Hand-over after my visit to a group of rehabilitation clinics. They want a powered lower-limb walking exoskeleton, so that people with paraplegia can sit, rise, walk and climb stairs. Each machine passes from patient to patient. Therapists refit it between sessions, and the group's own workshop repairs it from a small stock of spares.

- Volume: 60 a year.
- Wearers: up to 80 kg, in clothes and trainers. Hips 300 to 340 mm wide, hip to knee 390 to 460 mm, knee to underside of shoe 440 to 510 mm.
- Hips and knees, from their gait laboratory: 47 N m lasting, 110 N m peak, 170°/s.
- Movement: hip 110° forward and 10° back; knee straight to 95°; ankle 15° toe up and 25° toe down.
- The wearer balances on two forearm crutches, which we supply. Grips 830 to 900 mm above the floor. He gives commands without letting go. In a stumble, one crutch takes all 800 N.
- Mass: 23.5 kg, crutches included.
- Width: 620 mm over the legs at the widest setting, to sit between the arms of their chairs.
- Supply: 48 V, which their workshop already services; two hours at a mean draw of 110 W.
- If the power fails or someone presses stop, a bent knee must not give way. The helper walks behind and must reach the stop.
- Fingers: gaps that close in motion keep 25 mm, as in ISO 13854.
- Surroundings: indoors and on paved paths, with dust, a little drizzle and daily wiping.
- Cost: we should build it for about €20,000, bought parts included.

They will judge it on how fast it refits and how few different spares it needs.

---

**1. What the body puts into the frame**

Rising sets the knees' torque. Half of 800 N on each, 250 mm behind the knee, makes 100 N m. The 15.2 kg of machine above the knees, 149 N, adds some 19 N m at the same lever, so the arms must help past the 110 N m peak. On stairs one leg lifts, and the crutches must carry what goes beyond that. Cuffs 150 mm from a joint then carry 110 / 0.15 = 733 N. A wearer who rolls over his toes puts 800 N on a point 165 mm ahead of the ankle: 132 N m, or 174 with the machine's 26 kg.

**2. The motor lies beside the joint, not on it**

A motor on the joint's axis needs no belt. But reducer and cap (51.5 mm), motor (24.2), brake (10.5), and sensor and cover (21.3) stack to 107.5 mm. With the modules 410 mm apart that makes 625 mm, over the limit. So the motor sits 110 mm down the link and drives through a toothed belt. The module then ends 72.5 mm out from its inner face.

**3. One drive, used four times**

Two sizes of drive would save some mass at the hips, but the clinics would stock twice the spares. One module gives 240 or more of each shared piece a year, which serves the cost aim. The chassis fits hips and knees, left and right; the main differences are the stop and the knee's brake.

- Ratio: 26/20 on the belt times 101 in a size 25 strain wave reducer makes 131.
- Speed: 4,000 / 131 = 30.5 rpm, or 183°/s.
- Lasting torque: 0.6 N m × 131 = 79 N m before losses, so 47 needs 60% efficiency.
- Peak: 1.8 × 131 = 236 N m before losses. The reducer sets the limit of 110.

The reducer's cross-roller bearing carries the joint, so no second bearing is needed on the wearer's side. Twelve M4 screws hold the link above to each output. An absolute sensor reads the joint through the hollow input shaft, and another reads the motor.

**4. Knees that must hold without power**

A brake at the joint would have to hold 119 N m. On the motor shaft, a brake 56 mm across holds 0.8 N m × 131 = 105 N m, which falls short even with both legs loaded; a stronger one is not in the model yet. The hips have none, to save mass; the crutches steady the trunk. The stop button is on the side of the back box, and its two contacts each cut drive and brake supply. There is no hand release: with a flat battery, the charge socket feeds logic and brakes.

**5. Ends of travel, and fingers**

A milled 7075 arc on the chassis meets the link one degree past each end of the range. At peak torque it takes 110 / 0.042 = 2.6 kN through six M4 screws. The hip's ends the bend at 110° and the swing back at 10°: at 125° the thigh's cover would come within about 8 mm of the waist frame, and at 15° back the thigh cuff within about 19 mm of the pads behind the back. A printed cup turns with the link and closes the arc's slot.

**6. Refitting between patients**

Friction clamps on the legs would give any length, but can slip and need a key. Instead, 48 × 12 mm links slide between acetal liners, and a sprung plunger drops into holes 10 mm apart. A dowel in a slot ends the travel. The thigh's starts at 390 mm, as at 370 and 380 mm the covers would stand only 8.5 and 18.5 mm apart.

Pelvis width changes less often, so four M8 screws clamp two bent 6061 arms, 55 × 10 mm. Peak hip torque twists the solid bar to 110,000 / (0.295 × 55 × 10²) = 68 MPa in shear. Beside the adjusting slot I estimate an equivalent stress of 180 MPa, against a yield of 240; fatigue there is still to be worked out.

**7. Sprung ankles**

Driven ankles would add at least 1.16 kg of motor and reducer to each foot, and two more drives to the cost. Two die springs in a milled 7075 stirrup do the work. The toe spring (161 N/mm) gives 9 N m with the foot square and 41 N m at 20° toe up. The heel spring (32 N/mm) gives 4 to 14 N m and holds the foot level in swing. Each plunger is caught when the foot is square, so the springs never fight. A set screw takes the rest of the 174 N m, and can bring the stop down to 10°.

The tread is 10 mm 7075, with windows to save mass. Eight force sensors above it tell the controller where the weight is.

**8. Cuffs and back**

The cuffs are 8 mm 6061, bent at 36 mm. I estimate 79 MPa at 733 N, away from holes and corners, where 6 mm would see 140. A bent ABS plate spreads the shank's load round both sides of the shin. Behind the back, a box holds a 48 V, 6 Ah battery, main board and computer.

**9. Crutches**

The handle sits in a milled aluminium lug, so the printed housing carries no weight. With 800 N at the handle's tip, the 22 × 2 mm tube sees 800 × 98 / 577 = 136 MPa at the lug. The 25 × 1.3 mm crutch tube sees more, just below the lug: 800 × 140 / 545 + 800 / 97 = 214 MPa. 6061 yields at 240, so this tube is 7075-T6, yield near 450, bent before it is hardened. Each handle ends in a thumb button with a radio link. Pins in rows of holes set grip and cuff height.

**How it is made**

- Drive cover: PC-ABS, moulded. One mould serves 240 a year; it asks for 1° of draft and cored posts.
- Box rim and lid, guards, joint caps, crutch housings: sintered PA12, painted. They need no tools.
- Chassis, links, stirrups: milled 7075, hard anodised where they slide.
- Input caps, flanges, shafts, pulleys: turned, then milled.
- Arms, cuffs, treads, keepers: laser-cut sheet, bent and drilled in a jig where needed.
- Pads, straps, soles: cut flat.
- Bought: reducers, motors, brakes, bearings, belts, springs, plungers, battery, buckles.

**How it goes together**

1. Build the back box and its rear beam. Clamp in the pelvis arms, with their hangers and belt uprights.
2. Build each drive: reducer, input shaft and cap on the chassis, then the motor, with a brake for a knee. Fit pulleys and belt, and slide the motor to tension it. Add sensors and driver board.
3. Set the output flange and sensor rod on the hanger, lower the hip drive over them and bolt it up. Add stop and guard.
4. Lay liners and thigh link in the hip drive's guide; close it with keeper and plunger. Mount the knee drive on the link in the same way as the hip's.
5. Build ankle and foot on the shank link, and close that into the knee drive's guide.
6. Lay the cables in clips and grommets, zero the joints, then fit covers and cuffs.
7. Fit the waist belt and back shell.
8. Build and pair the crutches; test the stop under a dummy load.

For service, four screws free a cover. Belt, board and sensors are then in reach.

**Check against the brief**

- Volume: met; only the cover needs a mould.
- Fit: met. 268 to 378 mm between side pads, 390 to 490 hip to knee, 413 to 533 knee to shoe.
- Wearer of 80 kg: not yet shown; the tread's fatigue is to be worked out at the stop screw's thread, and tested. At its stop-screw hole 8 mm would see 230 MPa, and 10 mm sees 230 × (8/10)² = 147 MPa, or 194 with the machine's weight, against a fatigue strength near 250 for smooth plate under pulsating load. A 6 mm thigh cuff would come near its yield of 240 at two screw holes and its neck; 8 mm sees (6/8)² = 56% of that, or 135 MPa.
- Torque and speed: 47 N m met by calculation, but for the motor's heat under its closed cover, still to be worked out. 170°/s is met on a fuller battery only: it needs 48 × 170 / 183 = 44.6 V, and 13 cells fall below that before they are empty, so the motor needs a faster winding. 110 N m is met only up to about 100°/s, because each leg is held to 15 A; the gait laboratory must say whether that will do.
- Movement: met. Hip 110° and 10°, knee 0 to 110°, ankle 20° and 30°.
- Crutches: grip height met, 810 to 935 mm; commands met, by thumb buttons. The 800 N is met by calculation, with 214 MPa in the crutch tube against a yield near 450, and is still to be tested.
- Mass: missed. Thighs 7.9, shanks 7.0, feet 3.8, hip frames 3.2, back 4.1 and crutches 1.6 make about 27.6 kg. Ask the clinics whether that, and what the stronger reducers and brakes add, will do.
- Width: met, 562 mm over the strap ends.
- Supply: met by calculation; 48 V × 6 Ah / 110 W = 2.6 h.
- Power failure: missed on one bent leg and on two; both are to be tested once the brake is changed. With both legs loaded the brakes hold 105 N m against 119 by calculation; on one bent leg the crutches must take the rest of (800 + 149) × 0.25 = 237 N m. The knee brake must hold that alone, with a margin over 237 / 131 = 1.81 N m, and the drives need a reducer that bears 237 N m, as the present one's limit is 110. It must be no wider, since the covers stand only 18.5 + 10 = 28.5 mm apart at the 390 mm setting; a longer reducer and a thicker brake have (620 − 562) / 2 = 29 mm a side to grow into. At the wearer's 200 / 0.15 = 1,333 N the shank cuff sees 79 × 1,333 / 733 = 144 MPa, against a yield of 240, where 6 mm would see 255; the thigh cuff would see 135 × 1,333 / 733 = 246 MPa at two screw holes and its neck, past that yield, and needs thicker plate. The shank cuff's screw holes are still to be worked out for that load, and the belt for 237 N m. The brake's setting time, some 25 ms, is to be tested too. The stop is in the helper's reach, some 1.1 m above the floor with the wearer standing.
- Fingers: met at the hip, with about 26 mm left at either stop. Met at the knee: at the shortest thigh, 390 mm, the covers are 28.5 mm apart at any bend, and beside that gap the shank's cover keeps (390 − 255) × cos 20° − 2 × 48 = 31 mm at 110°. Missed at the ankle, where the link's lobes close on the stirrup from some 10 mm. A rubber gaiter must cover that gap; its shape, which has to follow 50° of travel past the pin and the lead, and its fastening are still to be worked out.
- Dust and drizzle: the drives have seals and grommets, and the box's vents have meshes; to be tested. The box's plate, rim and lid have no seal between them yet, nor have the crutches' remotes under their lids; both need one.
- Daily wiping: not shown. The pads are bare foam and the straps fabric; wipeable covers must be chosen.
- Knee cable: it would bend to about 19 mm at a thigh of 370 mm; its bend at 390 mm, the shortest, and its life are to be tested.
- Refitting and spares: four plungers set the legs without a tool, four screws the pelvis width, and eight more its depth. The time is to be measured, and the different spares counted.
- Cost: not costed; all parts must be priced against €20,000. One common drive, sprung ankles and a single mould serve it.

**Open points, not yet in the model that follows**

- These hold up release: knee brake, reducer and belt at 237 N m, the thigh cuff and cuff screw holes at 1,333 N, fatigue of tread and pelvis arms, the motor's winding and heat, the ankle's gaiter, the box's and remotes' seals, wipeable pads and the costing.
- The clinics must answer: mass, peak torque at speed.

design.py (build123d, millimetres) builds the pieces and their assembly, and ends with product, the parts list, where each made piece names the folder of its shop programs. Its other words: bodies: what moves as one, the first standing still; joins: how the copies of a body hold; joints: a tree, each at 0 in the pose drawn; stops: copies that meet at the end of a range; couples: gears, screws, belts and cables; followers: pushed along until they touch; springs: their two ends; cables: drawn only; order: each copy with the way it comes from, and how far; show: about six seconds of the product at work; stands: false if it is held, hung or bolted down; beside: lies by the product; carries: the load of its use; yearly: how many are made in a year; spec: the ratings, loads, sizes and flows of such a product; drives: what moves each axis; balances: it walks, flies, swims or balances. Part 1 of 4:

FILE: design.py
"""Powered lower-limb walking exoskeleton: four like drive modules, sprung ankles, a waist frame, a back box and two crutches."""

import math
from collections import defaultdict
from contextlib import contextmanager

from build123d import *


# ---- The frame and its pose. Sides: -1 is the wearer's right, 1 his left.
THIGH, SHANK, ANKLE_HEIGHT = 400, 420, 95
HALF_WIDTH = 165  # from the middle to a module's inner face
THIGH_RANGE, SHANK_RANGE, WIDTH_RANGE = (-10, 90), (-80, 40), (-15, 40)  # a shorter thigh would bring the covers within a finger's width
HIP_FLEXION, HIP_EXTENSION, KNEE_FLEXION, TOE_UP, TOE_DOWN = 110, 10, 110, 20, 30
LEAN = 20
POSE = {-1: (25, -38, -30), 1: (-12, -16, 0)}  # thigh and shank ahead of plumb, toe above level
SIDES = {-1: "right", 1: "left"}

# ---- Drive module: X runs down the link
HEAD_R, BODY_R, BODY_END, NECK_R = 58.5, 48, 255, 40
COVER_TOP, COVER_WALL, COVER_EDGE, COVER_DRAFT = 71, 2.5, 26, 1
CAP_D, CAP_T, CAP_SUNK, CAP_OPENING = 60, 2.5, 1, 50
COVER_SCREWS = [(x, s * 41.3) for x in (58, 221) for s in (-1, 1)]
KEEPER_T, LINK_W, LINK_T, PLAY = 3, 48, 12, 0.1
LINK_LOW = KEEPER_T + PLAY
LINK_TOP = LINK_LOW + LINK_T
LINK_MID = LINK_LOW + LINK_T / 2
GUIDE_FLOOR, PLATE_LOW, PLATE_TOP, PLATE_INSET = LINK_TOP + PLAY, 16, 22, 3
LINER_T, LINER_L, LINER_TAB, LINER_TAB_PITCH = 2, 94, 12, 48
SLIDE_PLAY = 0.3  # more than the liners' sheet strays
GUIDE_W = LINK_W + 2 * LINER_T + SLIDE_PLAY
RAIL_FROM, RAIL_TO, RAIL_OUT, RAIL_SCREW_Y = 66, 282, 36, 31
KEEPER_FROM, KEEPER_W, KEEPER_SCREW_X = 92, 74, (100, 194, 274)
CUFF_X, CUFF_SCREW_PITCH, KEEPER_WINDOW = 150, 30, (56, 40, 6)  # the cuff covers the keeper's window
KEEPER_SCREWS = [(x, s * RAIL_SCREW_Y) for x in KEEPER_SCREW_X for s in (-1, 1)]
CUFF_SCREWS = [(CUFF_X + a * CUFF_SCREW_PITCH / 2, s * RAIL_SCREW_Y) for a in (-1, 1) for s in (-1, 1)]
LOCK_X, LOCK_PITCH, LOCK_HOLE, LOCK_DEPTH, LOCK_FUNNEL = 234, 10, 5.1, 6, 6.5
LOCK_THREAD, LOCK_NOSE, LOCK_PIN_D, LOCK_PIN_L, LOCK_LIFT = 8, 11.7, 5, 5, 6  # an indexing plunger
LOCK_NECK, LOCK_KNOB_D, LOCK_KNOB_L = BODY_R + 1 - RAIL_OUT, 16, 11  # its black knob stands clear of the cover
SLIDE_PIN_X, LINK_START = 205, 65  # LINK_START: the top of a link that is pushed right in
PIN_D, PIN_L, PIN_SEAT_D = 6, 18, 5.97
STOP_T, STOP_PCD, STOP_MARGIN = 13, 100, 1  # the link meets the stop one degree past each end of its range
GUARD_T, GUARD_GAP, GUARD_POST_D, GUARD_SPIGOT = 2, 0.7, 13, 3
HUB_PIN, HUB_PIN_AT, HUB_PIN_SEAT, HUB_PIN_HOLE = (4, 10), (28, 0), 3.97, 4.1
GUARD_SCREWS = [(0, s * 28) for s in (-1, 1)]
CABLE_NOTCHES, NOTCH_L, NOTCH_Y = (200, 246), 24, 35
CABLE_D, LEAD_D, CABLE_Y = 7, 3, 42
COVER_SEAL_W, COVER_SEAL_T = 4, 0.7  # foam tape round the chassis, which the cover squeezes by a third
HOLDER_AT, HOLDER_SIZE = (-19, 24), (10, 10, 6)  # on the motor, beside the belt
MOTOR_POST_D, BOARD_POST_D, BOARD_HOLE_DEPTH, RAIL_HOLE_DEPTH = 10, 7, 8.5, 12
RELIEFS, RELIEF_FLOOR = [(156, 173, 16), (211, 274, 23)], 17.5  # from, to and half the width: room for the pins of the driver's plugs

# Strain wave unit of size 25, and what mates with it
REDUCER_D, REDUCER_L, REDUCER_PCD, REDUCER_RATIO = 110, 20, 102, 101
OUTPUT_D, OUTPUT_PCD, OUTPUT_Z, SEAL_RECESS_D, INPUT_RECESS_D = 84, 76, 20, 95, 70.5
WAVE_BORE, WAVE_PCD, WAVE_LOW, WAVE_TOP = 24, 30, 24, 31
REDUCER_TOP = PLATE_TOP + REDUCER_L
CHASSIS_BORE, SPIGOT_H, FIT = 90, 1.5, 0.04
HUB_D, HUB_BORE, HUB_SEAT, HUB_SPIGOT, HUB_BLEND = 88, 40, 9.6, 3, 5.5
INPUT_CAP_LOW, INPUT_CAP_FACE, INPUT_CAP_TOP, INPUT_BOSS_D = 38, 46.8, 51.5, 34
INPUT_BEARING, INPUT_BEARING_Z = (15, 24, 5), 40.5  # 6802
CLIP_T, CLIP_W, CLIP_GROOVE_D, ORING_Z, ORING_GROOVE_D = 1, 1.5, 24.8, 40, 68.1  # snap ring SB 24, which has no lugs
INPUT_BORE, INPUT_FLANGE_D, INPUT_FLANGE_T, INPUT_SHOULDER_D, SHAFT_LOW, SHAFT_TOP = 7, 39, 3, 17.5, 27, 62.5
ROD_D, ROD_SEAT_D, ROD_TOP, ROD_TAPER, MAGNET = 6, 5, 63, 1.2, (4, 2)
ROD_SEAL = (12, 4)  # a rotary shaft seal 6 x 12 x 4, between the hollow shaft and the rod
ORING_CORD, CAP_ORING, FLANGE_ORING, FLANGE_GROOVE = 1.5, 68, 65, (2, 1.2)
CAP_RELIEF_D, CAP_RELIEF_FLOOR = 64, 41.8
BRIDGE_T, BRIDGE_W, BRIDGE_SPAN, BRIDGE_UNDER, BRIDGE_SCREW_Y, SENSOR_SCREW_Y = 1.5, 16, 54, 66.2, 40, 10
ENCODER_SPAN, ENCODER_SCREW_Y, SENSOR_T = 40, 29, 2.6

# Belt stage, HTD 5M
BELT_PITCH, BELT_W, BELT_T, BELT_LOW, PITCH_LINE, GROOVE_R, GROOVE_DEPTH = 5, 9, 1.5, 52.9, 0.57, 1.6, 2.2
MOTOR_TEETH, INPUT_TEETH, PULLEY_FLANGE, PULLEY_LOW = 20, 26, 1, 51.7
MOTOR_PULLEY_TOP, INPUT_TEETH_Z, PULLEY_NOSE_D = BELT_LOW + BELT_W + 0.8, (BELT_LOW - 0.8, BELT_LOW + BELT_W + 0.2), 17.6
SET_SCREW_Z, FLAT_DEPTH, FLAT_L = BELT_LOW + BELT_W / 2, 0.7, 9
KEY_L, KEY_Z, MOTOR_KEY, INPUT_KEY, TIP_R = 8, 56.5, (2, 1.2, 1), (3, 1.8, 1.4), 0.4  # DIN 6885: width, and depths in shaft and hub

# Motor, about its own axis
MOTOR_X, MOTOR_D, STATOR_D, STATOR_BORE, WINDING_D = 110, 75, 69, 46, 66
LID_LOW, LID_FLOOR, LID_TOP, FOOT_TOP, HOUSING_CEILING, HOUSING_TOP = 27, 30, 32.5, 37.5, 48.7, 51.2
STACK_LOW, STACK_TOP, WINDING_H, ROTOR_BORE, MOTOR_PILOT_D = 34.5, 44.5, 3.8, 30, 73
MOTOR_FOOT, MOTOR_SLOT, PILOT_PLAY, SEAT_PLAY = (88, 76, 6), 2, 0.08, 0.02
MOTOR_SCREWS = [(a * 37, b * 22) for a in (-1, 1) for b in (-1, 1)]
LID_SCREWS = [(a * 25, b * 33) for a in (-1, 1) for b in (-1, 1)]
MOTOR_BEARING, MOTOR_BEARING_Z, MOTOR_BOSS_D, BEARING_LIP_D, END_FLOAT = (10, 19, 5), (28, 44.6), 25, 16, 0.6  # 6800; the upper one floats under a wave washer
STUB_D, STUB_LOW, MOTOR_SHOULDER_D, ROTOR_COLLAR_D, LEAD_WAY, DRUM_PCD, DRUM_HOLE = 8, 18, 12, 33, 7, 20.5, 6
BRAKE_D, BRAKE_LOW, BRAKE_PCD, BRAKE_SEAT, BRAKE_WELL, BRAKE_FLOOR = 56, 16.5, 48, 20, 58, 16.2
BOARD_X, BOARD_Z, DRIVER_SIZE, BOARD_T, BOARD_HOLE = 217, 25, (110, 68), 1.6, 3.2
DRIVER_HOLES = [(x, s * 29) for x in (-39, 46) for s in (-1, 1)]
HEAT_PAD, HEAT_PAD_X = (22, 48), -31
DRIVER_PLUGS = dict(phases=(-49, 0), brake=(-29, -29.4), bus_in=(3, 0), bus_out=(23, 0), sole=(15.5, -30), encoder=(50, 12), sensor=(50, -12))

# ---- Hanger and waist
HANGER_W, HANGER_TOP, HANGER_TAPER = 36, 192, (45, 85)
WAIST_H, ARM_W, ARM_T, ARM_FRONT, ARM_BACK, ARM_BEND_R = 130, 55, 10, 55, -122, 45
ARM_END, DEPTH_STEPS = 17, (-40, -30, -20, -10, 0)  # the hanger only moves toward the arm's tip, which so stays clear of the hip's swing
DEPTH_ROW, ARM_TIP_R = 15, 10
DEPTH_HOLES, DEPTH_PIN = [(ARM_FRONT + x, s * DEPTH_ROW) for s in (-1, 1) for x in DEPTH_STEPS], (-WAIST_H - DEPTH_ROW, 0)
BLOCK_SIZE, BLOCK_LOW, BLOCK_TOP, BLOCK_CHAMFER, SQUEEZE = (80, 62), 12, 33, 2, 0.6
BLOCK_SCREWS = [(a * 34, b * 10) for a in (-1, 1) for b in (-1, 1)]
UPRIGHT_T, UPRIGHT_LOW, UPRIGHT_TOP, UPRIGHT_SLOT = 6, 88, 296, (86, 5)
BEAM_SIZE, BEAM_BACK, BEAM_LIP, BEAM_WINDOW, CLAMP_Y = (230, 75), 13, 7, (96, 47), (68, 90)
ARM_KEEPER, ARM_KEEPER_T, ARM_LINER_T = (50, BEAM_SIZE[0] / 2, ARM_W - 1), 4, 1  # from, to, height
BEAM_SCREWS = [(a * 103, b * 31) for a in (-1, 1) for b in (-1, 1)]
BEAM_POCKET, BEAM_POCKET_DEPTH, BEAM_POCKETS = (56, 15, 6.5), 9, [(a * 82, b * 17) for a in (-1, 1) for b in (-1, 1)]
BOX_FACE = ARM_BACK - ARM_T - ARM_LINER_T - BEAM_BACK
SPACER_L, SPACERS = 35, [(a * 35, h) for a in (-1, 1) for h in (40, 222)]
SHELL_T, SHELL_LOW, SHELL_TOP, SHELL_FLAT, SHELL_R, SHELL_WRAP, SHELL_WING, BACK_PAD_T = 3, -30, 295, 97, 45, 60, 20, 10
SHELL_BACK = BOX_FACE + SPACER_L
BELT_H, WAIST_BELT_W, WAIST_BELT_T, BELT_FRONT, BELT_R, BELT_REAR_END = 230, 70, 3, 105, 85, 90
BUCKLE_Y, BUCKLE_TAB, BELT_REACH, BELT_FOLD_R, BELT_SPARE = (-20, 15), 50, 100, 6, 120  # the right half runs through the buckle and is doubled back
UPRIGHT_PAD_W, UPRIGHT_PAD_T = 50, 8
FRAME_PAD_T, FRAME_PADS = 18, {"lower": (-34, 88, 216), "upper": (172, 254, 140)}  # from, to, width; two layers of each
SLEEVE_W, SLEEVE_T, SLEEVE_FRONT, SLEEVE_END = 80, 10, -58, 131

# ---- Back box: Y up from the hip axis
BOX_W, BOX_LOW, BOX_SHOULDER, BOX_TOP, BOX_TOP_W, BOX_CORNER = 250, -52, 155, 255, 170, 12
BOX_PLATE_T, RIM_TOP, BOX_DEPTH, BOX_WALL = 3, 26, 60, 3
BOX_POSTS = [(s * x, y) for x, y in ((117, -42), (117, 77), (77, 246)) for s in (-1, 1)]
POST_D, POST_HOLE, POST_COUNTERBORE = 13, 5.3, 9.2  # wide holes, for the shrinkage of sintered parts
VENTS, VENT_SIZE, SOCKET_Y, SOCKET_D, SWITCH_Y, JACK_X = (-18, 12, 60), (10, 17), 100, 16, 188, 90
VENT_SUNK, MESH_T, GRILLE_HOLE, GRILLE_PITCH = 1.5, 0.3, 2, 3.5  # each vent is a black mesh on a grille
GRILLE = [(a * GRILLE_PITCH / 2, b * GRILLE_PITCH / 2) for a in (-1, 1) for b in (-3, -1, 1, 3)]
PORT_Z = (BOX_PLATE_T + RIM_TOP) / 2
SPEAKER_Y, SPEAKER_HOLE = 130, 14
BATTERY, BATTERY_Y, CLAMP_T, CLAMP_W, CLAMP_PAD, BATTERY_STUD = (140, 136, 42), 24, 1.5, 90, 2, (83, 30)
MAIN_SIZE, MAIN_Y, STANDOFF_L = (160, 84), 146, 8
MAIN_HOLES = [(x, b * 37) for x in (-75, 0, 75) for b in (-1, 1)]
MAIN_PLUGS = dict(battery=(-40, -34), right=(67, -20), left=(-67, -20), switch=(72, 22), stop=(-73, 22), computer=(-30, 36), speaker=(58, 36), charger=(50, -36), resistor=(-57, -35))
BUS_PITCH, CORE_D = 4.2, 2.2  # Mini-Fit Jr plugs, and cores of 1 mm2
RESISTOR_AT, RESISTOR, RESISTOR_HOLES = (-106, 36), (14, 27, 14), [(-9.9, -9.15), (9.9, 9.15)]  # an aluminium-clad resistor of 25 W
RESISTOR_LUG, LUG_SLEEVE = (2, 10), (3.2, 14)
COMPUTER, COMPUTER_Y = (85, 56), 221
COMPUTER_HOLES = [(x, b * 24.5) for x in (-39, 19) for b in (-1, 1)]  # Raspberry Pi, holes 58 x 49

# ---- Cuffs: the strip's width, the plate's height, its run, neck, radius and end
CUFFS = {"thigh": dict(wide=76, tall=140, run=12, neck=3, radius=60, end=30, corner=9, wrap=55, turn=28),
         "shank": dict(wide=64, tall=70, run=8, neck=0, radius=48, end=24, corner=8, wrap=45, turn=10)}
CUFF_T, CUFF_FLAT, CUFF_TONGUE, CUFF_BEND_R, STRAP_W, STRAP_T, CUFF_PAD_T, STRAP_LAP = 8, 36, 64, 36, 50, 2, 8, 18
SHIN_H, SHIN_T, SHIN_WRAP, SHIN_END, SHIN_PAD_T, SHIN_PAD_OVER = 120, 3, 45, 9, 10, 3  # the plate that spreads the shank cuff's load on both sides of the shin
STRAP_END_FROM, STRAP_END_PATH = 50, [80, (90, 44), 8]  # the shank strap's spare end, which curls over the cover's rear edge
BAR_W, BAR_T, BAR_SCREW_Y, STRAP_EDGE, SHELL_EDGE = 14, 3, (-14, 14), 9, 12  # the bars that clamp straps and belt
TAIL_SIZE, TAIL_SEAM = (25, 150), 40  # the loose ends that hang from the belt and the thigh straps

# ---- Ankle and foot: x forward
STIRRUP_T, STIRRUP_W, EAR_R, FORK_FLOOR, FORK_PLAY = 30, 74, 14, -13, 0.1
LUG_FROM, LUG_TO, LUG_H = -52, 62, 16
ANKLE_PIN_D, PIN_GRIP, PIN_HEAD, BUSH_D, BUSH_L, BUSH_FLANGE = 12, 0.03, (18, 2), 14, 7, (20, 1)
FORK_GAP = LINK_T + 2 * (BUSH_FLANGE[1] + FORK_PLAY)
SPRING_X, LOBE_R, ANKLE_BOSS_R, ANKLE_TAPER, LINK_HOLES = 22, 9, 12, (50, 20), (22, 44)
ROLLER_R, ROLLER_W, ROLLER_BORE, ROLLER_PIN_D, ROLLER_PIN_SEAT, ROLLER_GAP, ROLLER_ROOM = 10, 6, 12, 10, 9.98, 6.3, 10.5  # on a wrapped bush 10 x 12 x 6
ROLLERS = [(-ROLLER_R, s * SPRING_X) for s in (-1, 1)]
ANKLE_SPRINGS = {"toe": dict(front=1, way=25, fitted=61.5, limit=TOE_UP), "heel": dict(front=-1, way=20, fitted=58, limit=TOE_DOWN)}  # die springs ISO 10243, 25 x 64 and 20 x 64
STEM_D, NOSE_D, PLUNGER_HEAD_T, PLUNGER_PLAY, TOE_FLOOR = 9.8, 12, 3, 0.2, -9.5  # the fork's floor is higher over the toe's spring
HEEL, TOE, FOOT_R, SOLE_T, FOOT_PLATE_T = -86, 192, 55, 5, 10
WING_TO, WING_TAPER = LUG_TO + 10, 30  # the tread's outer wing runs on past the stirrup and tapers into the forefoot
LAYER_R, LAYER_W, LAYER_T, SENSOR_PLATE_T, INSOLE_T = 48, 8, 3, 2.5, 1
BAND_FRONT, BAND_T, BAND_H, BAND_GAP, BAND_SCREW_SUNK = 63, 4, 36, 3, 4
FOOT_PLATE_Z = SOLE_T - ANKLE_HEIGHT
TREAD = FOOT_PLATE_Z + FOOT_PLATE_T
BAND_LOW, BAND_OUT = TREAD + BAND_GAP, FOOT_R + BAND_T
BAND_SCREWS, BAND_SCREW_Z, STIRRUP_SCREWS, STIRRUP_HOLE_DEPTH = (5.5, 55), TREAD + 9, (-44.5, -5.5, 44.5), 17
POST_FROM, POST_T, POST_SCREWS = -2, 10, (18, 42)  # the block on the band's inner side
FOOT_INSET = LINK_MID - STIRRUP_T / 2 - BAND_OUT  # the foot's middle, from a module's inner face
SOLE_SENSOR_D, LOAD_BUTTON, SENSOR_FROM, SENSOR_PITCH, SENSOR_ROW = 18, (6, 0.6), -59, 56, 25
SOLE_SENSORS = [(SENSOR_FROM + k * SENSOR_PITCH, row * SENSOR_ROW) for k, row in ((0, 0), (1, -1), (2, -1), (3, -1), (4, 0), (3, 1), (2, 1), (1, 1))]
SENSOR_SEAT, TREAD_RIB, TREAD_WINDOW_R, TOE_STOP_L = 20, 8, 5, 16
LEAD_EXIT, LEAD_GAP, LEAD_PITCH, LEAD_LANES, AMPLIFIER = -46, 10, 1.1, (0, -SENSOR_ROW, -12, -6, 0, 6, 12, SENSOR_ROW), (30, 22, 6)
INSTEP_TILT, INSTEP_W, INSTEP_T, INSTEP_H, INSTEP_PIVOT = 22, 26, 2, 90, (51, -48)

# ---- Crutch: Z up its tube, X forward
TIP_D, TIP_L, TIP_FLOOR = 42, 62, 12
INNER_TUBE, INNER_TOP, OUTER_TUBE, OUTER_LOW = (22, 1.5), 570, (25, 1.3), 365
CRUTCH_BEND_Z, CRUTCH_BEND, CRUTCH_BEND_R, FOREARM = 940, 8, 150, 235
OUTER_END, FOREARM_HOLES, FOREARM_START = 112, (16, 38, 60, 82), 67  # from the bend; the forearm tube is drawn at its longest
SNAP_Z, SNAP_HOLES, SNAP_D = 465, (415, 440, 465, 490, 515, 540), 6.2
GRIP_Z, HANDLE_TUBE, HANDLE_FROM, HANDLE_END, GRIP_SOCKET, GRIP_D = 885, (22, 2), 15, 140, 42, 30
LUG_Z, LUG_HALF, LUG_SCREW, HANDLE_PIN_X, HANDLE_PIN = (-32, 26), 15.5, -21, 30, (4, 28)  # the handle's lug
HOUSING_Z, HOUSING_W, HOUSING_BACK, REMOTE_LID, REMOTE_FLOOR = (-62, 52), 36, -32, 14, -18
GRIP_SCREWS, REMOTE_SCREWS, REMOTE_SIZE, REMOTE_HOLES, REMOTE_X = (-46, 36), (-55, 45), (80, 26), (-36, 36), -22
REMOTE_LAMP, LIGHT_PIPE = (25, -9), (3, 21)
ARM_CUFF_R, ARM_CUFF_H, ARM_CUFF_T, ARM_CUFF_SOCKET, ARM_CUFF_SCREW = 46, 28, 5, 42, 30
CROSS_GRIP, SPOT_FACE_D, RUBBER_GRIP, GLUE_PLAY = 29, 12, 1, 0.1
CRUTCH_POSE = {-1: (255, -610, 5, 14), 1: (335, 610, 7, 14)}  # its tip; how far it leans back and inward

CLEARANCE = {2: 2.4, 2.5: 2.9, 3: 3.4, 4: 4.5, 5: 5.5, 6: 6.6, 8: 9}
LEAD_IN, COUNTERBORE_M4, COUNTERBORE_M5, M5_HOLE_DEPTH = 0.4, 8, 10, 13
COUNTERSINK_M2, COUNTERSINK_M3, COUNTERSINK_M4 = 4.5, 6.8, 9
CUT, ADD = Mode.SUBTRACT, Mode.ADD


# ================================================================ Features
def polar(radius, angle):
    return radius * math.cos(math.radians(angle)), radius * math.sin(math.radians(angle))


def circle_of(pcd, count, first=0):
    return [polar(pcd / 2, first + 360 * k / count) for k in range(count)]


def shifted(points, x=0, y=0):
    return [(a + x, b + y) for a, b in points]


REDUCER_SCREWS, OUTPUT_SCREWS = circle_of(REDUCER_PCD, 12, 15), circle_of(OUTPUT_PCD, 12, 15)
WAVE_SCREWS, BRAKE_SCREWS = circle_of(WAVE_PCD, 4, 45), circle_of(BRAKE_PCD, 3, 60)
STOP_HOLES = [polar(STOP_PCD / 2, 30 * k) for k in range(-4, 5)]
HIP_STOP_SCREWS, KNEE_STOP_SCREWS = STOP_HOLES[:6], STOP_HOLES[:6]
DRUM_HOLES = circle_of(DRUM_PCD, 6)
BRIDGE_SCREWS = [(0, s * BRIDGE_SCREW_Y) for s in (-1, 1)]
ENCODER_SCREWS, SENSOR_SCREWS = ([(0, s * y) for s in (-1, 1)] for y in (ENCODER_SCREW_Y, SENSOR_SCREW_Y))


def boss(d, low, top, at=((0, 0),), mode=ADD, on=Plane.XY):
    """Cylinders square to a plane."""
    with Locations(*[on.location * Pos(x, y, (low + top) / 2) for x, y in at]):
        Cylinder(d / 2, abs(top - low), mode=mode)


def bore(d, low, top, at=((0, 0),), on=Plane.XY):
    boss(d, low, top, at, CUT, on)


def countersink(d, z, way, at=((0, 0),), on=Plane.XY):
    """90 degree cones, d across at z, which narrow toward way."""
    with Locations(*[on.location * Pos(x, y, z + way * d / 4) for x, y in at]):
        Cone(*((d / 2, 0) if way > 0 else (0, d / 2)), d / 2, mode=CUT)


def lead_in(d, z, way, on=Plane.XY):
    """The chamfer at the mouth of a bore that runs from z toward way."""
    with Locations(on.location * Pos(0, 0, z + way * LEAD_IN / 2)):
        Cone(*(d / 2 + LEAD_IN, d / 2)[::way], LEAD_IN, mode=CUT)


def pad(sketch, low, top, mode=ADD, on=Plane.XY):
    """A sketch extruded between two heights over a plane."""
    extrude(on.location * Pos(0, 0, low) * sketch, amount=top - low, dir=on.z_dir, mode=mode)


def pocket(sketch, low, top, on=Plane.XY):
    pad(sketch, low, top, CUT, on)


def turned(profile, mode=ADD):
    """(diameter, z) points revolved about Z."""
    with BuildSketch(Plane.XZ) as section:
        Polygon(*[(d / 2, z) for d, z in profile], align=None)
    revolve(section.sketch, Axis.Z, mode=mode)


def rectangle(x0, x1, y0, y1, radius=0):
    with BuildSketch() as sketch:
        with Locations(((x0 + x1) / 2, (y0 + y1) / 2)):
            RectangleRounded(abs(x1 - x0), abs(y1 - y0), radius) if radius else Rectangle(abs(x1 - x0), abs(y1 - y0))
    return sketch.sketch


def centred(length, width, radius=0):
    return rectangle(-length / 2, length / 2, -width / 2, width / 2, radius)


def slot(x0, x1, width, y=0):
    with BuildSketch() as sketch:
        with Locations(((x0 + x1) / 2, y)):
            SlotCenterToCenter(abs(x1 - x0), width)
    return sketch.sketch


def annulus(outer, inner):
    with BuildSketch() as sketch:
        Circle(outer / 2)
        Circle(inner / 2, mode=CUT)
    return sketch.sketch


def pierce(d, at):
    with Locations(*at):
        Circle(d / 2, mode=CUT)


def corners(sketch, test):
    return [v for v in sketch.vertices() if test(v.X, v.Y)]


def near(a, b):
    return abs(a - b) < 0.01


def allowance(t, angle, radius):
    """A bend's length in the flat, and its k."""
    k = 0.38 if radius <= t else 0.43 if radius <= 3 * t else 0.5
    return math.radians(abs(angle)) * (radius + k * t), k


def developed(t, path):
    """The flat length of a path: straights, and bends as (angle, inner radius)."""
    return sum(allowance(t, *step)[0] if isinstance(step, tuple) else step for step in path)


def folded(blank, t, ahead, behind=()):
    """A blank bent across X. Both paths start at x = 0 and end in a straight; the first straights stay flat."""
    parts = []
    for way, path in ((1, ahead), (-1, behind)):
        x, place = 0, Location()
        for step in path:
            length = developed(t, [step])
            zone = blank & rectangle(way * x, way * (x + length), -1000, 1000)
            if isinstance(step, tuple):
                (angle, radius), box = step, zone.bounding_box()
                height = t + radius if angle > 0 else -radius
                section = Face(Wire.make_polygon([(0, box.min.Y, 0), (0, box.max.Y, 0), (0, box.max.Y, t), (0, box.min.Y, t)]))
                parts.append(place * Solid.revolve(section, abs(angle), Axis((0, 0, height), (0, -way * angle, 0))))
                place = place * Pos(0, 0, height) * Rot(0, -way * angle, 0) * Pos(0, 0, -height)
            else:
                parts += [place * Pos(-way * x, 0, 0) * Solid.extrude(face, (0, 0, t)) for face in zone.faces()]
                place = place * Pos(way * length, 0, 0)
            x += length
    with BuildPart() as sheet:
        add(parts[0].fuse(*parts[1:], tol=1e-4).clean())
    return sheet.part


def flat(blank, t):
    with BuildPart() as plate:
        pad(blank, 0, t)
    return plate.part


def band(t, width, ahead, behind=(), corner=4):
    """A plain strip for folded()."""
    return rectangle(-developed(t, behind), developed(t, ahead), -width / 2, width / 2, corner), t, ahead, behind


def ring(outer, inner, low, top):
    with BuildPart() as piece:
        boss(outer, low, top)
        if inner:
            bore(inner, low, top)
    return piece.part


# ================================================================ Drive module
def module_outline(inset=0):
    with BuildSketch() as outline:
        Circle(HEAD_R - inset)
        add(slot(0, BODY_END, 2 * (BODY_R - inset)))
        fillet(corners(outline, lambda x, y: 0 < x < HEAD_R and near(abs(y), BODY_R - inset)), NECK_R + inset)
    return outline.sketch


def cover_body(inset):
    with BuildPart() as body:
        extrude(Pos(0, 0, PLATE_LOW) * module_outline(inset), amount=COVER_TOP - inset - PLATE_LOW, taper=COVER_DRAFT)
        fillet(body.edges().group_by(Axis.Z)[-1], COVER_EDGE - inset)
    return body.part


def cover_post():
    """Takes an insert, and is cored up to the wall that it leans on; X points at that wall."""
    with BuildPart() as post:
        extrude(Pos(0, 0, PLATE_TOP) * rectangle(-3.8, 12, -3.8, 3.8, 3.7), amount=COVER_TOP - PLATE_TOP, taper=-0.6)
        turned([(0, PLATE_TOP), (4, PLATE_TOP), (4, PLATE_TOP + 6.5), (2.9, COVER_TOP), (0, COVER_TOP)], CUT)
    return post.part


def cover_room():
    with BuildPart() as room:
        add(cover_body(COVER_WALL))
        for x, y in COVER_SCREWS:
            add(Pos(x, y) * Rot(0, 0, math.degrees(math.atan2(y, max(x - BODY_END, 0)))) * cover_post(), mode=CUT)
    return room.part


def make_cover():
    with BuildPart() as cover:
        add(cover_body(0))
        add(cover_room(), mode=CUT)
        bore(CAP_D + 0.4, COVER_TOP - CAP_SUNK, COVER_TOP)
        bore(CAP_OPENING, COVER_TOP - COVER_WALL, COVER_TOP)
    return cover.part


def make_joint_cap():
    with BuildPart() as cap:
        boss(CAP_D, 0, CAP_T)
        fillet(cap.edges().group_by(Axis.Z)[-1], 1.4)
    return cap.part


def rails():
    return rectangle(RAIL_FROM, RAIL_TO, -RAIL_OUT, RAIL_OUT, 4)


def brake_well():
    return slot(MOTOR_X - MOTOR_SLOT / 2, MOTOR_X + MOTOR_SLOT / 2, BRAKE_WELL)


def notch():
    return rectangle(-NOTCH_L / 2, NOTCH_L / 2, NOTCH_Y, NOTCH_Y + 16, 5.5)


def cable_notches():
    return Sketch() + [Pos(x, 0) * Rot(0, 0, turn) * notch() for x in CABLE_NOTCHES for turn in (0, 180)]


def notch_plug_blank():
    """Shuts a notch on the edge that has no cable."""
    return notch() & centred(2 * NOTCH_L, 2 * (BODY_R - PLATE_INSET))


def make_notch_plug():
    return flat(notch_plug_blank(), PLATE_TOP - PLATE_LOW)


def grommet_y(d):
    return BODY_R - PLATE_INSET - d / 2


def grommet_blank(d):
    """Fills a notch round its cable, which is pushed in through the narrow mouth"""
    with BuildSketch() as blank:
        add(notch_plug_blank())
        pierce(d, [(0, grommet_y(d))])
        add(rectangle(-d / 4, d / 4, grommet_y(d), BODY_R), mode=CUT)
    return blank.sketch


def make_cable_grommet():
    return flat(grommet_blank(CABLE_D), PLATE_TOP - PLATE_LOW)


def make_lead_grommet():
    return flat(grommet_blank(LEAD_D), PLATE_TOP - PLATE_LOW)


def reliefs():
    return Sketch() + [rectangle(x0, x1, -y, y, 5.5) for x0, x1, y in RELIEFS]


def make_chassis():
    """The same for hips and knees, left and right; the stop is screwed to the holes on its joint's side."""
    with BuildPart() as chassis:
        pad(module_outline(PLATE_INSET), PLATE_LOW, PLATE_TOP)
        pad(rails(), KEEPER_T, PLATE_LOW)
        pocket(rectangle(0, 2 * BODY_END, -GUIDE_W / 2, GUIDE_W / 2), KEEPER_T, GUIDE_FLOOR)
        boss(SEAL_RECESS_D - FIT, PLATE_TOP, PLATE_TOP + SPIGOT_H)
        chamfer(chassis.edges().group_by(Axis.Z)[-1], LEAD_IN)
        bore(CHASSIS_BORE, PLATE_LOW, PLATE_TOP + SPIGOT_H)
        boss(MOTOR_POST_D, PLATE_TOP, LID_LOW, shifted(MOTOR_SCREWS, MOTOR_X))
        boss(BOARD_POST_D, PLATE_TOP, BOARD_Z, shifted(DRIVER_HOLES, BOARD_X))
        pocket(brake_well(), BRAKE_FLOOR, PLATE_TOP)
        pocket(cable_notches(), PLATE_LOW, PLATE_TOP)
        pocket(reliefs(), RELIEF_FLOOR, PLATE_TOP)
        bore(4, PLATE_LOW, PLATE_TOP, REDUCER_SCREWS + STOP_HOLES)
        bore(4, GUIDE_FLOOR, LID_LOW, shifted(MOTOR_SCREWS, MOTOR_X))
        bore(3, BOARD_Z - BOARD_HOLE_DEPTH, BOARD_Z, shifted(DRIVER_HOLES, BOARD_X))
        bore(4, KEEPER_T, KEEPER_T + RAIL_HOLE_DEPTH, KEEPER_SCREWS + CUFF_SCREWS)
        bore(PIN_SEAT_D, GUIDE_FLOOR, PLATE_TOP, [(SLIDE_PIN_X, 0)])
        bore(CLEARANCE[3], PLATE_LOW, PLATE_TOP, COVER_SCREWS)
        countersink(COUNTERSINK_M3, PLATE_LOW, 1, COVER_SCREWS)
        bore(LOCK_THREAD, -RAIL_OUT, RAIL_OUT, [(LOCK_X, LINK_MID)], Plane.XZ)
    return chassis.part


def stop_outline(flexion, extension):
    """What the link above leaves of a ring as it swings, in flexion toward +Y; turned over for the other hand."""
    first, last = 180 - flexion - STOP_MARGIN, 180 + extension + STOP_MARGIN
    with BuildSketch() as outline:
        Circle(HEAD_R - PLATE_INSET)
        Circle(CHASSIS_BORE / 2, mode=CUT)
        Polygon((0, 0), *[polar(2 * HEAD_R, angle) for angle in (first, (first + last) / 2, last)], align=None, mode=CUT)
        for angle in (first, last):
            add(Rot(0, 0, angle) * rectangle(0, HEAD_R, -LINK_W / 2, LINK_W / 2), mode=CUT)
        fillet(corners(outline, lambda x, y: not near(y, 0)), 2)
    return outline.sketch


def joint_stop(flexion, extension, screws):
    with BuildPart() as stop:
        pad(stop_outline(flexion, extension), 0, STOP_T)
        bore(CLEARANCE[4], 0, STOP_T, screws)
    return stop.part


def make_hip_stop():
    return joint_stop(HIP_FLEXION, HIP_EXTENSION, HIP_STOP_SCREWS)


def make_knee_stop():
    return joint_stop(KNEE_FLEXION, 0, KNEE_STOP_SCREWS)


def make_joint_guard():
    """A cup that turns with the link above, so that its wall shuts the stop's slot at every angle."""
    inside = 2 * (HEAD_R - PLATE_INSET + GUARD_GAP)
    with BuildPart() as guard:
        boss(2 * HEAD_R, -GUARD_T, PLATE_LOW - GUARD_GAP)
        fillet(guard.edges().group_by(Axis.Z)[0], GUARD_T)
        bore(inside, 0, PLATE_LOW)
        pocket(rectangle(-2 * HEAD_R, 0, -LINK_W / 2 - 0.3, LINK_W / 2 + 0.3), LINK_LOW - 0.3, PLATE_LOW)
        boss(HUB_BORE - 0.4, 0, LINK_LOW + GUARD_SPIGOT)
        chamfer(guard.faces().filter_by(Plane.XY).filter_by_position(Axis.Z, LINK_LOW, LINK_MID).edges(), LEAD_IN)
        bore(HUB_BORE - 4, 0, LINK_LOW + GUARD_SPIGOT)
        boss(GUARD_POST_D, 0, LINK_LOW, GUARD_SCREWS)
        bore(CLEARANCE[4], -GUARD_T, LINK_LOW, GUARD_SCREWS)
        bore(COUNTERBORE_M4 + 0.4, -GUARD_T, 0.5, GUARD_SCREWS)
    return guard.part


def input_cap_profile():
    _, seat, width = INPUT_BEARING
    lip, c = INPUT_BEARING_Z + 2 * width, LEAD_IN
    outside = [(INPUT_RECESS_D - FIT - 2 * c, INPUT_CAP_LOW), (INPUT_RECESS_D - FIT, INPUT_CAP_LOW + c), (INPUT_RECESS_D - FIT, ORING_Z - 1), (ORING_GROOVE_D, ORING_Z - 1),
               (ORING_GROOVE_D, ORING_Z + 1), (INPUT_RECESS_D - FIT, ORING_Z + 1), (INPUT_RECESS_D - FIT, REDUCER_TOP), (REDUCER_D, REDUCER_TOP),
               (REDUCER_D, INPUT_CAP_FACE), (INPUT_BOSS_D, INPUT_CAP_FACE), (INPUT_BOSS_D, INPUT_CAP_TOP)]
    inside = [(seat - 3, INPUT_CAP_TOP), (seat - 3, lip), (seat, lip), (seat, INPUT_BEARING_Z), (CLIP_GROOVE_D, INPUT_BEARING_Z),
              (CLIP_GROOVE_D, INPUT_BEARING_Z - CLIP_T - 0.1), (seat, INPUT_BEARING_Z - CLIP_T - 0.1), (seat, INPUT_CAP_LOW + c), (seat + 2 * c, INPUT_CAP_LOW)]
    return outside + inside


def make_input_cap():
    with BuildPart() as cap:
        turned(input_cap_profile())
        pocket(annulus(CAP_RELIEF_D, INPUT_BOSS_D), CAP_RELIEF_FLOOR, INPUT_CAP_FACE)
        bore(CLEARANCE[4], REDUCER_TOP, INPUT_CAP_FACE, REDUCER_SCREWS)
        bore(3, REDUCER_TOP, INPUT_CAP_FACE, BRIDGE_SCREWS)
    return cap.part


def input_shaft_profile():
    d, c, flange_top, low = INPUT_BEARING[0], LEAD_IN, WAVE_TOP + INPUT_FLANGE_T, SHAFT_LOW
    return [(ROD_SEAL[0] + 2 * c, low), (WAVE_BORE - FIT - 2 * c, low), (WAVE_BORE - FIT, low + c), (WAVE_BORE - FIT, WAVE_TOP), (INPUT_FLANGE_D, WAVE_TOP), (INPUT_FLANGE_D, flange_top),
            (INPUT_SHOULDER_D, flange_top), (INPUT_SHOULDER_D, INPUT_BEARING_Z), (d, INPUT_BEARING_Z), (d, SHAFT_TOP - c), (d - 2 * c, SHAFT_TOP), (INPUT_BORE, SHAFT_TOP),
            (INPUT_BORE, low + c + ROD_SEAL[1]), (ROD_SEAL[0], low + c + ROD_SEAL[1]), (ROD_SEAL[0], low + c)]


def key_outline(key):
    """On Plane.YZ."""
    return Pos(0, KEY_Z) * Rot(0, 0, 90) * slot((key[0] - KEY_L) / 2, (KEY_L - key[0]) / 2, key[0])


def drive_end(d, key):
    """A shaft's seat for its key, and the flat for the set screw that keeps the pulley from moving along."""
    pocket(key_outline(key), d / 2 - key[1], d / 2, Plane.YZ)
    pocket(rectangle(-d, d, d / 2 - FLAT_DEPTH, d), SHAFT_TOP - FLAT_L, SHAFT_TOP)


def make_input_shaft():
    d, flange_top = INPUT_BEARING[0], WAVE_TOP + INPUT_FLANGE_T
    with BuildPart() as shaft:
        turned(input_shaft_profile())
        bore(CLEARANCE[3], WAVE_TOP, flange_top, WAVE_SCREWS)
        countersink(COUNTERSINK_M3, flange_top, -1, WAVE_SCREWS)
        drive_end(d, INPUT_KEY)
    return shaft.part


def pulley_d(teeth):
    return teeth * BELT_PITCH / math.pi - 2 * PITCH_LINE


def pulley_outline(teeth):
    centre = pulley_d(teeth) / 2 - GROOVE_DEPTH + GROOVE_R
    with BuildSketch() as outline:
        Circle(pulley_d(teeth) / 2)
        with PolarLocations(centre + 1, teeth, 90):
            SlotCenterToCenter(2, 2 * GROOVE_R, mode=CUT)
        fillet(corners(outline, lambda x, y: near(math.hypot(x, y), pulley_d(teeth) / 2) and not near(y, 0)), TIP_R)
    return outline.sketch


def pulley_bore(d, key, low):
    bore(d, low, COVER_TOP)
    lead_in(d, low, 1)
    pocket(rectangle(0, d / 2 + key[2], -key[0] / 2, key[0] / 2), low, COVER_TOP)
    bore(3, -MOTOR_D, 0, [(0, SET_SCREW_Z)], Plane.XZ)


def make_motor_pulley():
    with BuildPart() as pulley:
        boss(pulley_d(MOTOR_TEETH) + 4, PULLEY_LOW, PULLEY_LOW + PULLEY_FLANGE)
        pad(pulley_outline(MOTOR_TEETH), PULLEY_LOW + PULLEY_FLANGE, MOTOR_PULLEY_TOP)
        pulley_bore(STUB_D, MOTOR_KEY, PULLEY_LOW)
    return pulley.part


def make_input_pulley():
    """Its flange is on the other side from the motor pulley's, and its nose bears on the inner ring."""
    low, flange = INPUT_TEETH_Z
    with BuildPart() as pulley:
        boss(PULLEY_NOSE_D, INPUT_BEARING_Z + 2 * INPUT_BEARING[2], low)
        pad(pulley_outline(INPUT_TEETH), low, flange)
        boss(pulley_d(INPUT_TEETH) + 4, flange, flange + PULLEY_FLANGE)
        pulley_bore(INPUT_BEARING[0] + FIT / 2, INPUT_KEY, INPUT_BEARING_Z + 2 * INPUT_BEARING[2])
    return pulley.part


def motor_slots():
    """The motor slides in them to tension the belt."""
    return Sketch() + [slot(x - MOTOR_SLOT / 2, x + MOTOR_SLOT / 2, CLEARANCE[4], y) for x, y in MOTOR_SCREWS]


def make_motor_housing():
    _, seat, width = MOTOR_BEARING
    with BuildPart() as housing:
        pad(centred(*MOTOR_FOOT), LID_TOP, FOOT_TOP)
        boss(MOTOR_D, FOOT_TOP, HOUSING_TOP)
        boss(MOTOR_PILOT_D - PILOT_PLAY, LID_FLOOR + 0.2, LID_TOP)
        chamfer(housing.edges().group_by(Axis.Z)[0], LEAD_IN)
        bore(STATOR_D + FIT, LID_FLOOR, STACK_TOP)
        lead_in(STATOR_D + FIT, LID_FLOOR + 0.2, 1)
        bore(WINDING_D + 1, STACK_TOP, HOUSING_CEILING)
        boss(MOTOR_BOSS_D, MOTOR_BEARING_Z[1], HOUSING_CEILING)
        bore(seat + SEAT_PLAY / 2, MOTOR_BEARING_Z[1], MOTOR_BEARING_Z[1] + width + END_FLOAT)
        lead_in(seat, MOTOR_BEARING_Z[1], 1)
        bore(BEARING_LIP_D, HOUSING_CEILING, HOUSING_TOP)
        pocket(rectangle(STATOR_BORE / 2, MOTOR_D, -LEAD_WAY / 2, LEAD_WAY / 2), LID_FLOOR, FOOT_TOP - 2)
        pocket(motor_slots(), LID_TOP, FOOT_TOP)
        bore(3, LID_TOP, FOOT_TOP, LID_SCREWS)
        bore(2.5, HOUSING_CEILING, HOUSING_TOP, ENCODER_SCREWS)
    return housing.part


def make_motor_lid():
    _, seat, width = MOTOR_BEARING
    with BuildPart() as lid:
        pad(centred(*MOTOR_FOOT), LID_LOW, LID_TOP)
        bore(MOTOR_PILOT_D, LID_FLOOR, LID_TOP)
        lead_in(MOTOR_PILOT_D, LID_TOP, -1)
        boss(MOTOR_BOSS_D, LID_FLOOR, MOTOR_BEARING_Z[0] + width)
        bore(seat + SEAT_PLAY, MOTOR_BEARING_Z[0], STACK_LOW)
        lead_in(seat, MOTOR_BEARING_Z[0] + width, -1)
        bore(BEARING_LIP_D, LID_LOW, LID_FLOOR)
        pocket(slot(STATOR_BORE / 2, MOTOR_D, LEAD_WAY), LID_FLOOR - 1.5, LID_TOP)
        pocket(motor_slots(), LID_LOW, LID_TOP)
        bore(CLEARANCE[3], LID_LOW, LID_TOP, LID_SCREWS)
        bore(3, LID_LOW, LID_FLOOR, BRAKE_SCREWS)
    return lid.part


def motor_shaft_profile():
    d, _, width = MOTOR_BEARING
    low, top, c, stub, drum = MOTOR_BEARING_Z[0] + width, MOTOR_BEARING_Z[1], LEAD_IN, STUB_D - FIT / 2, ROTOR_BORE - FIT
    return [(0, STUB_LOW), (stub - 2 * c, STUB_LOW), (stub, STUB_LOW + c), (stub, LID_LOW), (d - 2 * c, LID_LOW), (d, LID_LOW + c), (d, low), (MOTOR_SHOULDER_D, low),
            (MOTOR_SHOULDER_D, low + 0.5), (ROTOR_COLLAR_D, low + 0.5), (ROTOR_COLLAR_D, STACK_LOW), (drum, STACK_LOW), (drum, top - 0.5 - c), (drum - 2 * c, top - 0.5),
            (MOTOR_SHOULDER_D, top - 0.5), (MOTOR_SHOULDER_D, top), (d, top), (d, PULLEY_LOW - c), (d - 2 * c, PULLEY_LOW), (stub, PULLEY_LOW), (stub, SHAFT_TOP - c),
            (stub - 2 * c, SHAFT_TOP), (0, SHAFT_TOP)]


def make_motor_shaft():
    with BuildPart() as shaft:
        turned(motor_shaft_profile())
        pocket(rectangle(STUB_D / 2 - FLAT_DEPTH, STUB_D, -STUB_D, STUB_D), STUB_LOW, STUB_LOW - 0.5 + FLAT_L)
        drive_end(STUB_D, MOTOR_KEY)
        bore(DRUM_HOLE, LID_TOP, STACK_TOP, DRUM_HOLES)
        bore(MAGNET[0] + 0.1, SHAFT_TOP - MAGNET[1], SHAFT_TOP)
    return shaft.part


def output_flange_profile():
    c, low, lip = LEAD_IN, LINK_TOP - HUB_SPIGOT, PLATE_TOP - 0.3
    return [(ROD_SEAT_D, low), (HUB_BORE - FIT - 2 * c, low), (HUB_BORE - FIT, low + c), (HUB_BORE - FIT, LINK_TOP), (HUB_D, LINK_TOP), (HUB_D, lip),
            (OUTPUT_D + FIT + 2 * c, lip), (OUTPUT_D + FIT, lip - c), (OUTPUT_D + FIT, OUTPUT_Z), (ROD_SEAT_D, OUTPUT_Z)]


def make_output_flange():
    """Its O-ring seals on the circular spline, inside the screws."""
    middle, (width, depth) = FLANGE_ORING + ORING_CORD, FLANGE_GROOVE
    with BuildPart() as flange:
        turned(output_flange_profile())
        pocket(annulus(middle + width, middle - width), OUTPUT_Z - depth, OUTPUT_Z)
        bore(CLEARANCE[4], LINK_TOP, OUTPUT_Z, OUTPUT_SCREWS)
        bore(HUB_PIN_SEAT, LINK_TOP, OUTPUT_Z, [HUB_PIN_AT])
    return flange.part


def sensor_rod_profile():
    seat, low = ROD_SEAT_D + 0.03, OUTPUT_Z - 7
    return [(0, low), (seat - 2 * LEAD_IN, low), (seat, low + LEAD_IN), (seat, OUTPUT_Z), (ROD_D, OUTPUT_Z), (ROD_D, ROD_TOP - ROD_TAPER), (ROD_D - 2 * LEAD_IN, ROD_TOP),
            (MAGNET[0] + 0.1, ROD_TOP), (MAGNET[0] + 0.1, ROD_TOP - MAGNET[1]), (0, ROD_TOP - MAGNET[1])]


def make_sensor_rod():
    """Brings the output's angle through the hollow input shaft to the sensor; its taper leads it through the seal's lip."""
    with BuildPart() as rod:
        turned(sensor_rod_profile())
    return rod.part

def hat(t, width, span, height, reach):
    """A hat section, its crown flat on z = 0 and its feet upward."""
    path = [span / 2 - t, (90, t), height - 3 * t, (-90, t), reach - span / 2 - 2 * t]
    return band(t, width, path, path, 2)


def sensor_bridge_sheet():
    blank, t, path, _ = hat(BRIDGE_T, BRIDGE_W, BRIDGE_SPAN, BRIDGE_UNDER - INPUT_CAP_FACE, BRIDGE_SCREW_Y + 5)
    with BuildSketch() as sketch:
        add(blank)
        pierce(CLEARANCE[3], [(s * (developed(t, path) - 5), 0) for s in (-1, 1)])
        pierce(CLEARANCE[2], [(s * SENSOR_SCREW_Y, 0) for s in (-1, 1)])
    return sketch.sketch, t, path, path


def make_sensor_bridge():
    return folded(*sensor_bridge_sheet())


def encoder_bridge_sheet():
    blank, t, path, _ = hat(BRIDGE_T, BRIDGE_W, ENCODER_SPAN, BRIDGE_UNDER - HOUSING_TOP, ENCODER_SCREW_Y + 4)
    with BuildSketch() as sketch:
        add(blank)
        pierce(CLEARANCE[2.5], [(s * (developed(t, path) - 4), 0) for s in (-1, 1)])
    return sketch.sketch, t, path, path


def make_encoder_bridge():
    """Holds the motor's encoder over the end of its shaft, out of the rotor's field."""
    screws = [(y, x) for x, y in SENSOR_SCREWS]
    with BuildPart() as bridge:
        add(folded(*encoder_bridge_sheet()))
        bore(CLEARANCE[2] + 0.1, 0, BRIDGE_T, screws)
        countersink(COUNTERSINK_M2, 0, 1, screws)
    return bridge.part


def keeper_blank():
    with BuildSketch() as blank:
        add(rectangle(KEEPER_FROM, RAIL_TO, -KEEPER_W / 2, KEEPER_W / 2, 4))
        pierce(CLEARANCE[4], KEEPER_SCREWS + CUFF_SCREWS)
        add(Pos(CUFF_X, 0) * centred(*KEEPER_WINDOW), mode=CUT)
        with Locations((LOCK_X, 0)), GridLocations(LINER_TAB_PITCH, GUIDE_W - LINER_T, 2, 2):
            Rectangle(LINER_TAB + 0.4, LINER_T + 0.5, mode=CUT)
    return blank.sketch


def make_keeper():
    return flat(keeper_blank(), KEEPER_T)


def liner_blank():
    with BuildSketch() as blank:
        add(centred(LINER_L, LINK_T - 0.2, 1))
        with Locations((0, -LINK_T / 2)), GridLocations(LINER_TAB_PITCH, 0, 2, 1):
            Rectangle(LINER_TAB, 2 * KEEPER_T - 0.4)
        Circle(LOCK_THREAD / 2 + 0.2, mode=CUT)
    return blank.sketch


def make_liner():
    return flat(liner_blank(), LINER_T)


def board(size, holes, d, corner=3):
    with BuildPart() as laminate:
        pad(centred(*size, corner), 0, BOARD_T)
        bore(d, 0, BOARD_T, holes)
    return laminate.part


def make_driver_board():
    return board(DRIVER_SIZE, DRIVER_HOLES, BOARD_HOLE)


# ================================================================ Links, each about its lower pivot
def hub_features():
    bore(HUB_BORE, LINK_LOW, LINK_TOP)
    countersink(HUB_BORE + 2 * LEAD_IN, LINK_TOP, -1)
    bore(CLEARANCE[4], LINK_LOW, LINK_TOP, OUTPUT_SCREWS)
    bore(COUNTERBORE_M4, LINK_LOW, HUB_SEAT, OUTPUT_SCREWS)
    bore(HUB_PIN_HOLE, LINK_LOW, LINK_TOP, [HUB_PIN_AT])
    bore(4, LINK_LOW, LINK_TOP, GUARD_SCREWS)


def lock_holes(length, travel):
    return [(LOCK_X - length - out, LINK_MID) for out in range(travel[0], travel[1] + 1, LOCK_PITCH)]


def link_top(length, travel):
    return LINK_START - length - travel[0]


def slide_slot(length, travel):
    return slot(SLIDE_PIN_X - length - travel[1] + 0.2, SLIDE_PIN_X - length - travel[0] - 0.2, PIN_D + 0.6)


def slide_features(length, travel):
    """The slot whose ends stop the slide, and the index holes in both edges."""
    pocket(slide_slot(length, travel), LINK_LOW, LINK_TOP)
    for s in (-1, 1):
        bore(LOCK_HOLE, s * (LINK_W / 2 - LOCK_DEPTH), s * LINK_W / 2, lock_holes(length, travel), Plane.XZ)
        countersink(LOCK_FUNNEL, s * LINK_W / 2, -s, lock_holes(length, travel), Plane.XZ)


def hanger_outline():
    edge = [(0, LINK_W / 2), (-HANGER_TAPER[0], LINK_W / 2), (-HANGER_TAPER[1], HANGER_W / 2), (-HANGER_TOP, HANGER_W / 2)]
    with BuildSketch() as outline:
        Polygon(*edge, *[(x, -y) for x, y in reversed(edge)], align=None)
        Circle(HUB_D / 2)
        fillet(corners(outline, lambda x, y: near(math.hypot(x, y), HUB_D / 2) and x < 0), HUB_BLEND)
        fillet(corners(outline, lambda x, y: near(x, -HANGER_TAPER[1])), 40)
        fillet(corners(outline, lambda x, y: near(x, -HANGER_TOP)), 3)
    return outline.sketch


def make_hanger():
    with BuildPart() as hanger:
        pad(hanger_outline(), LINK_LOW, LINK_TOP)
        hub_features()
        bore(CLEARANCE[5], LINK_LOW, LINK_TOP, shifted(BLOCK_SCREWS, -WAIST_H))
        bore(PIN_SEAT_D, LINK_LOW, LINK_TOP, [DEPTH_PIN])
    return hanger.part


def thigh_outline():
    with BuildSketch() as outline:
        add(rectangle(link_top(THIGH, THIGH_RANGE), 0, -LINK_W / 2, LINK_W / 2, 4))
        Circle(HUB_D / 2)
        fillet(corners(outline, lambda x, y: near(math.hypot(x, y), HUB_D / 2) and x < 0), HUB_BLEND)
    return outline.sketch


def make_thigh_link():
    with BuildPart() as link:
        pad(thigh_outline(), LINK_LOW, LINK_TOP)
        hub_features()
        slide_features(THIGH, THIGH_RANGE)
    return link.part


def shank_outline():
    """A bar that widens to two lobes, which carry the rollers, on either side of the pin's boss."""
    top, end = link_top(SHANK, SHANK_RANGE), LOBE_R - ROLLER_R
    edge = [(top, LINK_W / 2), (-ANKLE_TAPER[0], LINK_W / 2), (-ANKLE_TAPER[1], SPRING_X + LOBE_R), (end, SPRING_X + LOBE_R)]
    with BuildSketch() as outline:
        Polygon(*[(x, -y) for x, y in edge], *reversed(edge), align=None)
        fillet(corners(outline, lambda x, y: near(x, top)), 4)
        fillet(corners(outline, lambda x, y: near(x, end)), LOBE_R)
        fillet(corners(outline, lambda x, y: near(x, -ANKLE_TAPER[0]) or near(x, -ANKLE_TAPER[1])), 30)
        Circle(ANKLE_BOSS_R)
        fillet(corners(outline, lambda x, y: near(x, end) and near(math.hypot(x, y), ANKLE_BOSS_R)), 5.3)
    return outline.sketch


def roller_slot():
    """On Plane.XZ."""
    return slot(-ROLLER_R - ROLLER_ROOM, ANKLE_BOSS_R / 2, ROLLER_GAP, LINK_MID)


def make_shank_link():
    with BuildPart() as link:
        pad(shank_outline(), LINK_LOW, LINK_TOP)
        slide_features(SHANK, SHANK_RANGE)
        bore(ANKLE_PIN_D - PIN_GRIP, LINK_LOW, LINK_TOP)
        lead_in(ANKLE_PIN_D - PIN_GRIP, LINK_LOW, 1)
        bore(5, LINK_LOW, LINK_TOP, [(-x, 0) for x in LINK_HOLES])
        bore(ROLLER_PIN_SEAT, LINK_LOW, LINK_TOP, ROLLERS)
        countersink(ROLLER_PIN_SEAT + 2 * LEAD_IN, LINK_LOW, 1, ROLLERS)
        for s in (-1, 1):
            pocket(roller_slot(), *sorted(s * (SPRING_X + k * ROLLER_ROOM) for k in (-1, 1)), Plane.XZ)
    return link.part


def roller_profile():
    c, d = LEAD_IN / 2, 2 * ROLLER_R
    outside = [(d - 2 * c, 0), (d, c), (d, ROLLER_W - c), (d - 2 * c, ROLLER_W)]
    return outside + [(ROLLER_BORE + 2 * LEAD_IN, ROLLER_W), (ROLLER_BORE, ROLLER_W - LEAD_IN), (ROLLER_BORE, 0)]


def make_ankle_roller():
    """Hardened, and rolls on a plunger's nose under the spring's and the stop's load."""
    with BuildPart() as roller:
        turned(roller_profile())
    return roller.part


# ================================================================ Ankle and foot
def stirrup_outline():
    """X forward, Y up: two lugs on the tread, the block round the springs, and the ears of the fork."""
    half, lug = STIRRUP_W / 2, TREAD + LUG_H
    slope = math.degrees(math.atan2(FORK_FLOOR, half) + math.acos(EAR_R / math.hypot(half, FORK_FLOOR)))
    x, y = polar(EAR_R, slope)
    with BuildSketch() as outline:
        Polygon((LUG_FROM, TREAD), (LUG_TO, TREAD), (LUG_TO, lug), (half, lug), (half, FORK_FLOOR), (x, y), (-x, y), (-half, FORK_FLOOR), (-half, lug), (LUG_FROM, lug), align=None)
        Circle(EAR_R)
        fillet(corners(outline, lambda x, y: near(y, lug) and near(abs(x), half)), 6.5)
        fillet(corners(outline, lambda x, y: near(y, lug) and (near(x, LUG_FROM) or near(x, LUG_TO))), 3)
    return outline.sketch


UNDER_STIRRUP = Plane((0, 0, STIRRUP_T / 2), (1, 0, 0), (0, 1, 0))
CAGES = {which: TREAD + spring["fitted"] + PLUNGER_HEAD_T for which, spring in ANKLE_SPRINGS.items()}
STIRRUP_BAND_HOLES = [(x, BAND_SCREW_Z) for x in BAND_SCREWS]


def fork_levels():
    """Each floor of the fork, with its outline on UNDER_STIRRUP."""
    out = STIRRUP_W / 2 + 8
    return [(floor, rectangle(-out, end, -FORK_GAP / 2, FORK_GAP / 2, 5.5)) for floor, end in ((TOE_FLOOR, out), (FORK_FLOOR, ANKLE_BOSS_R))]
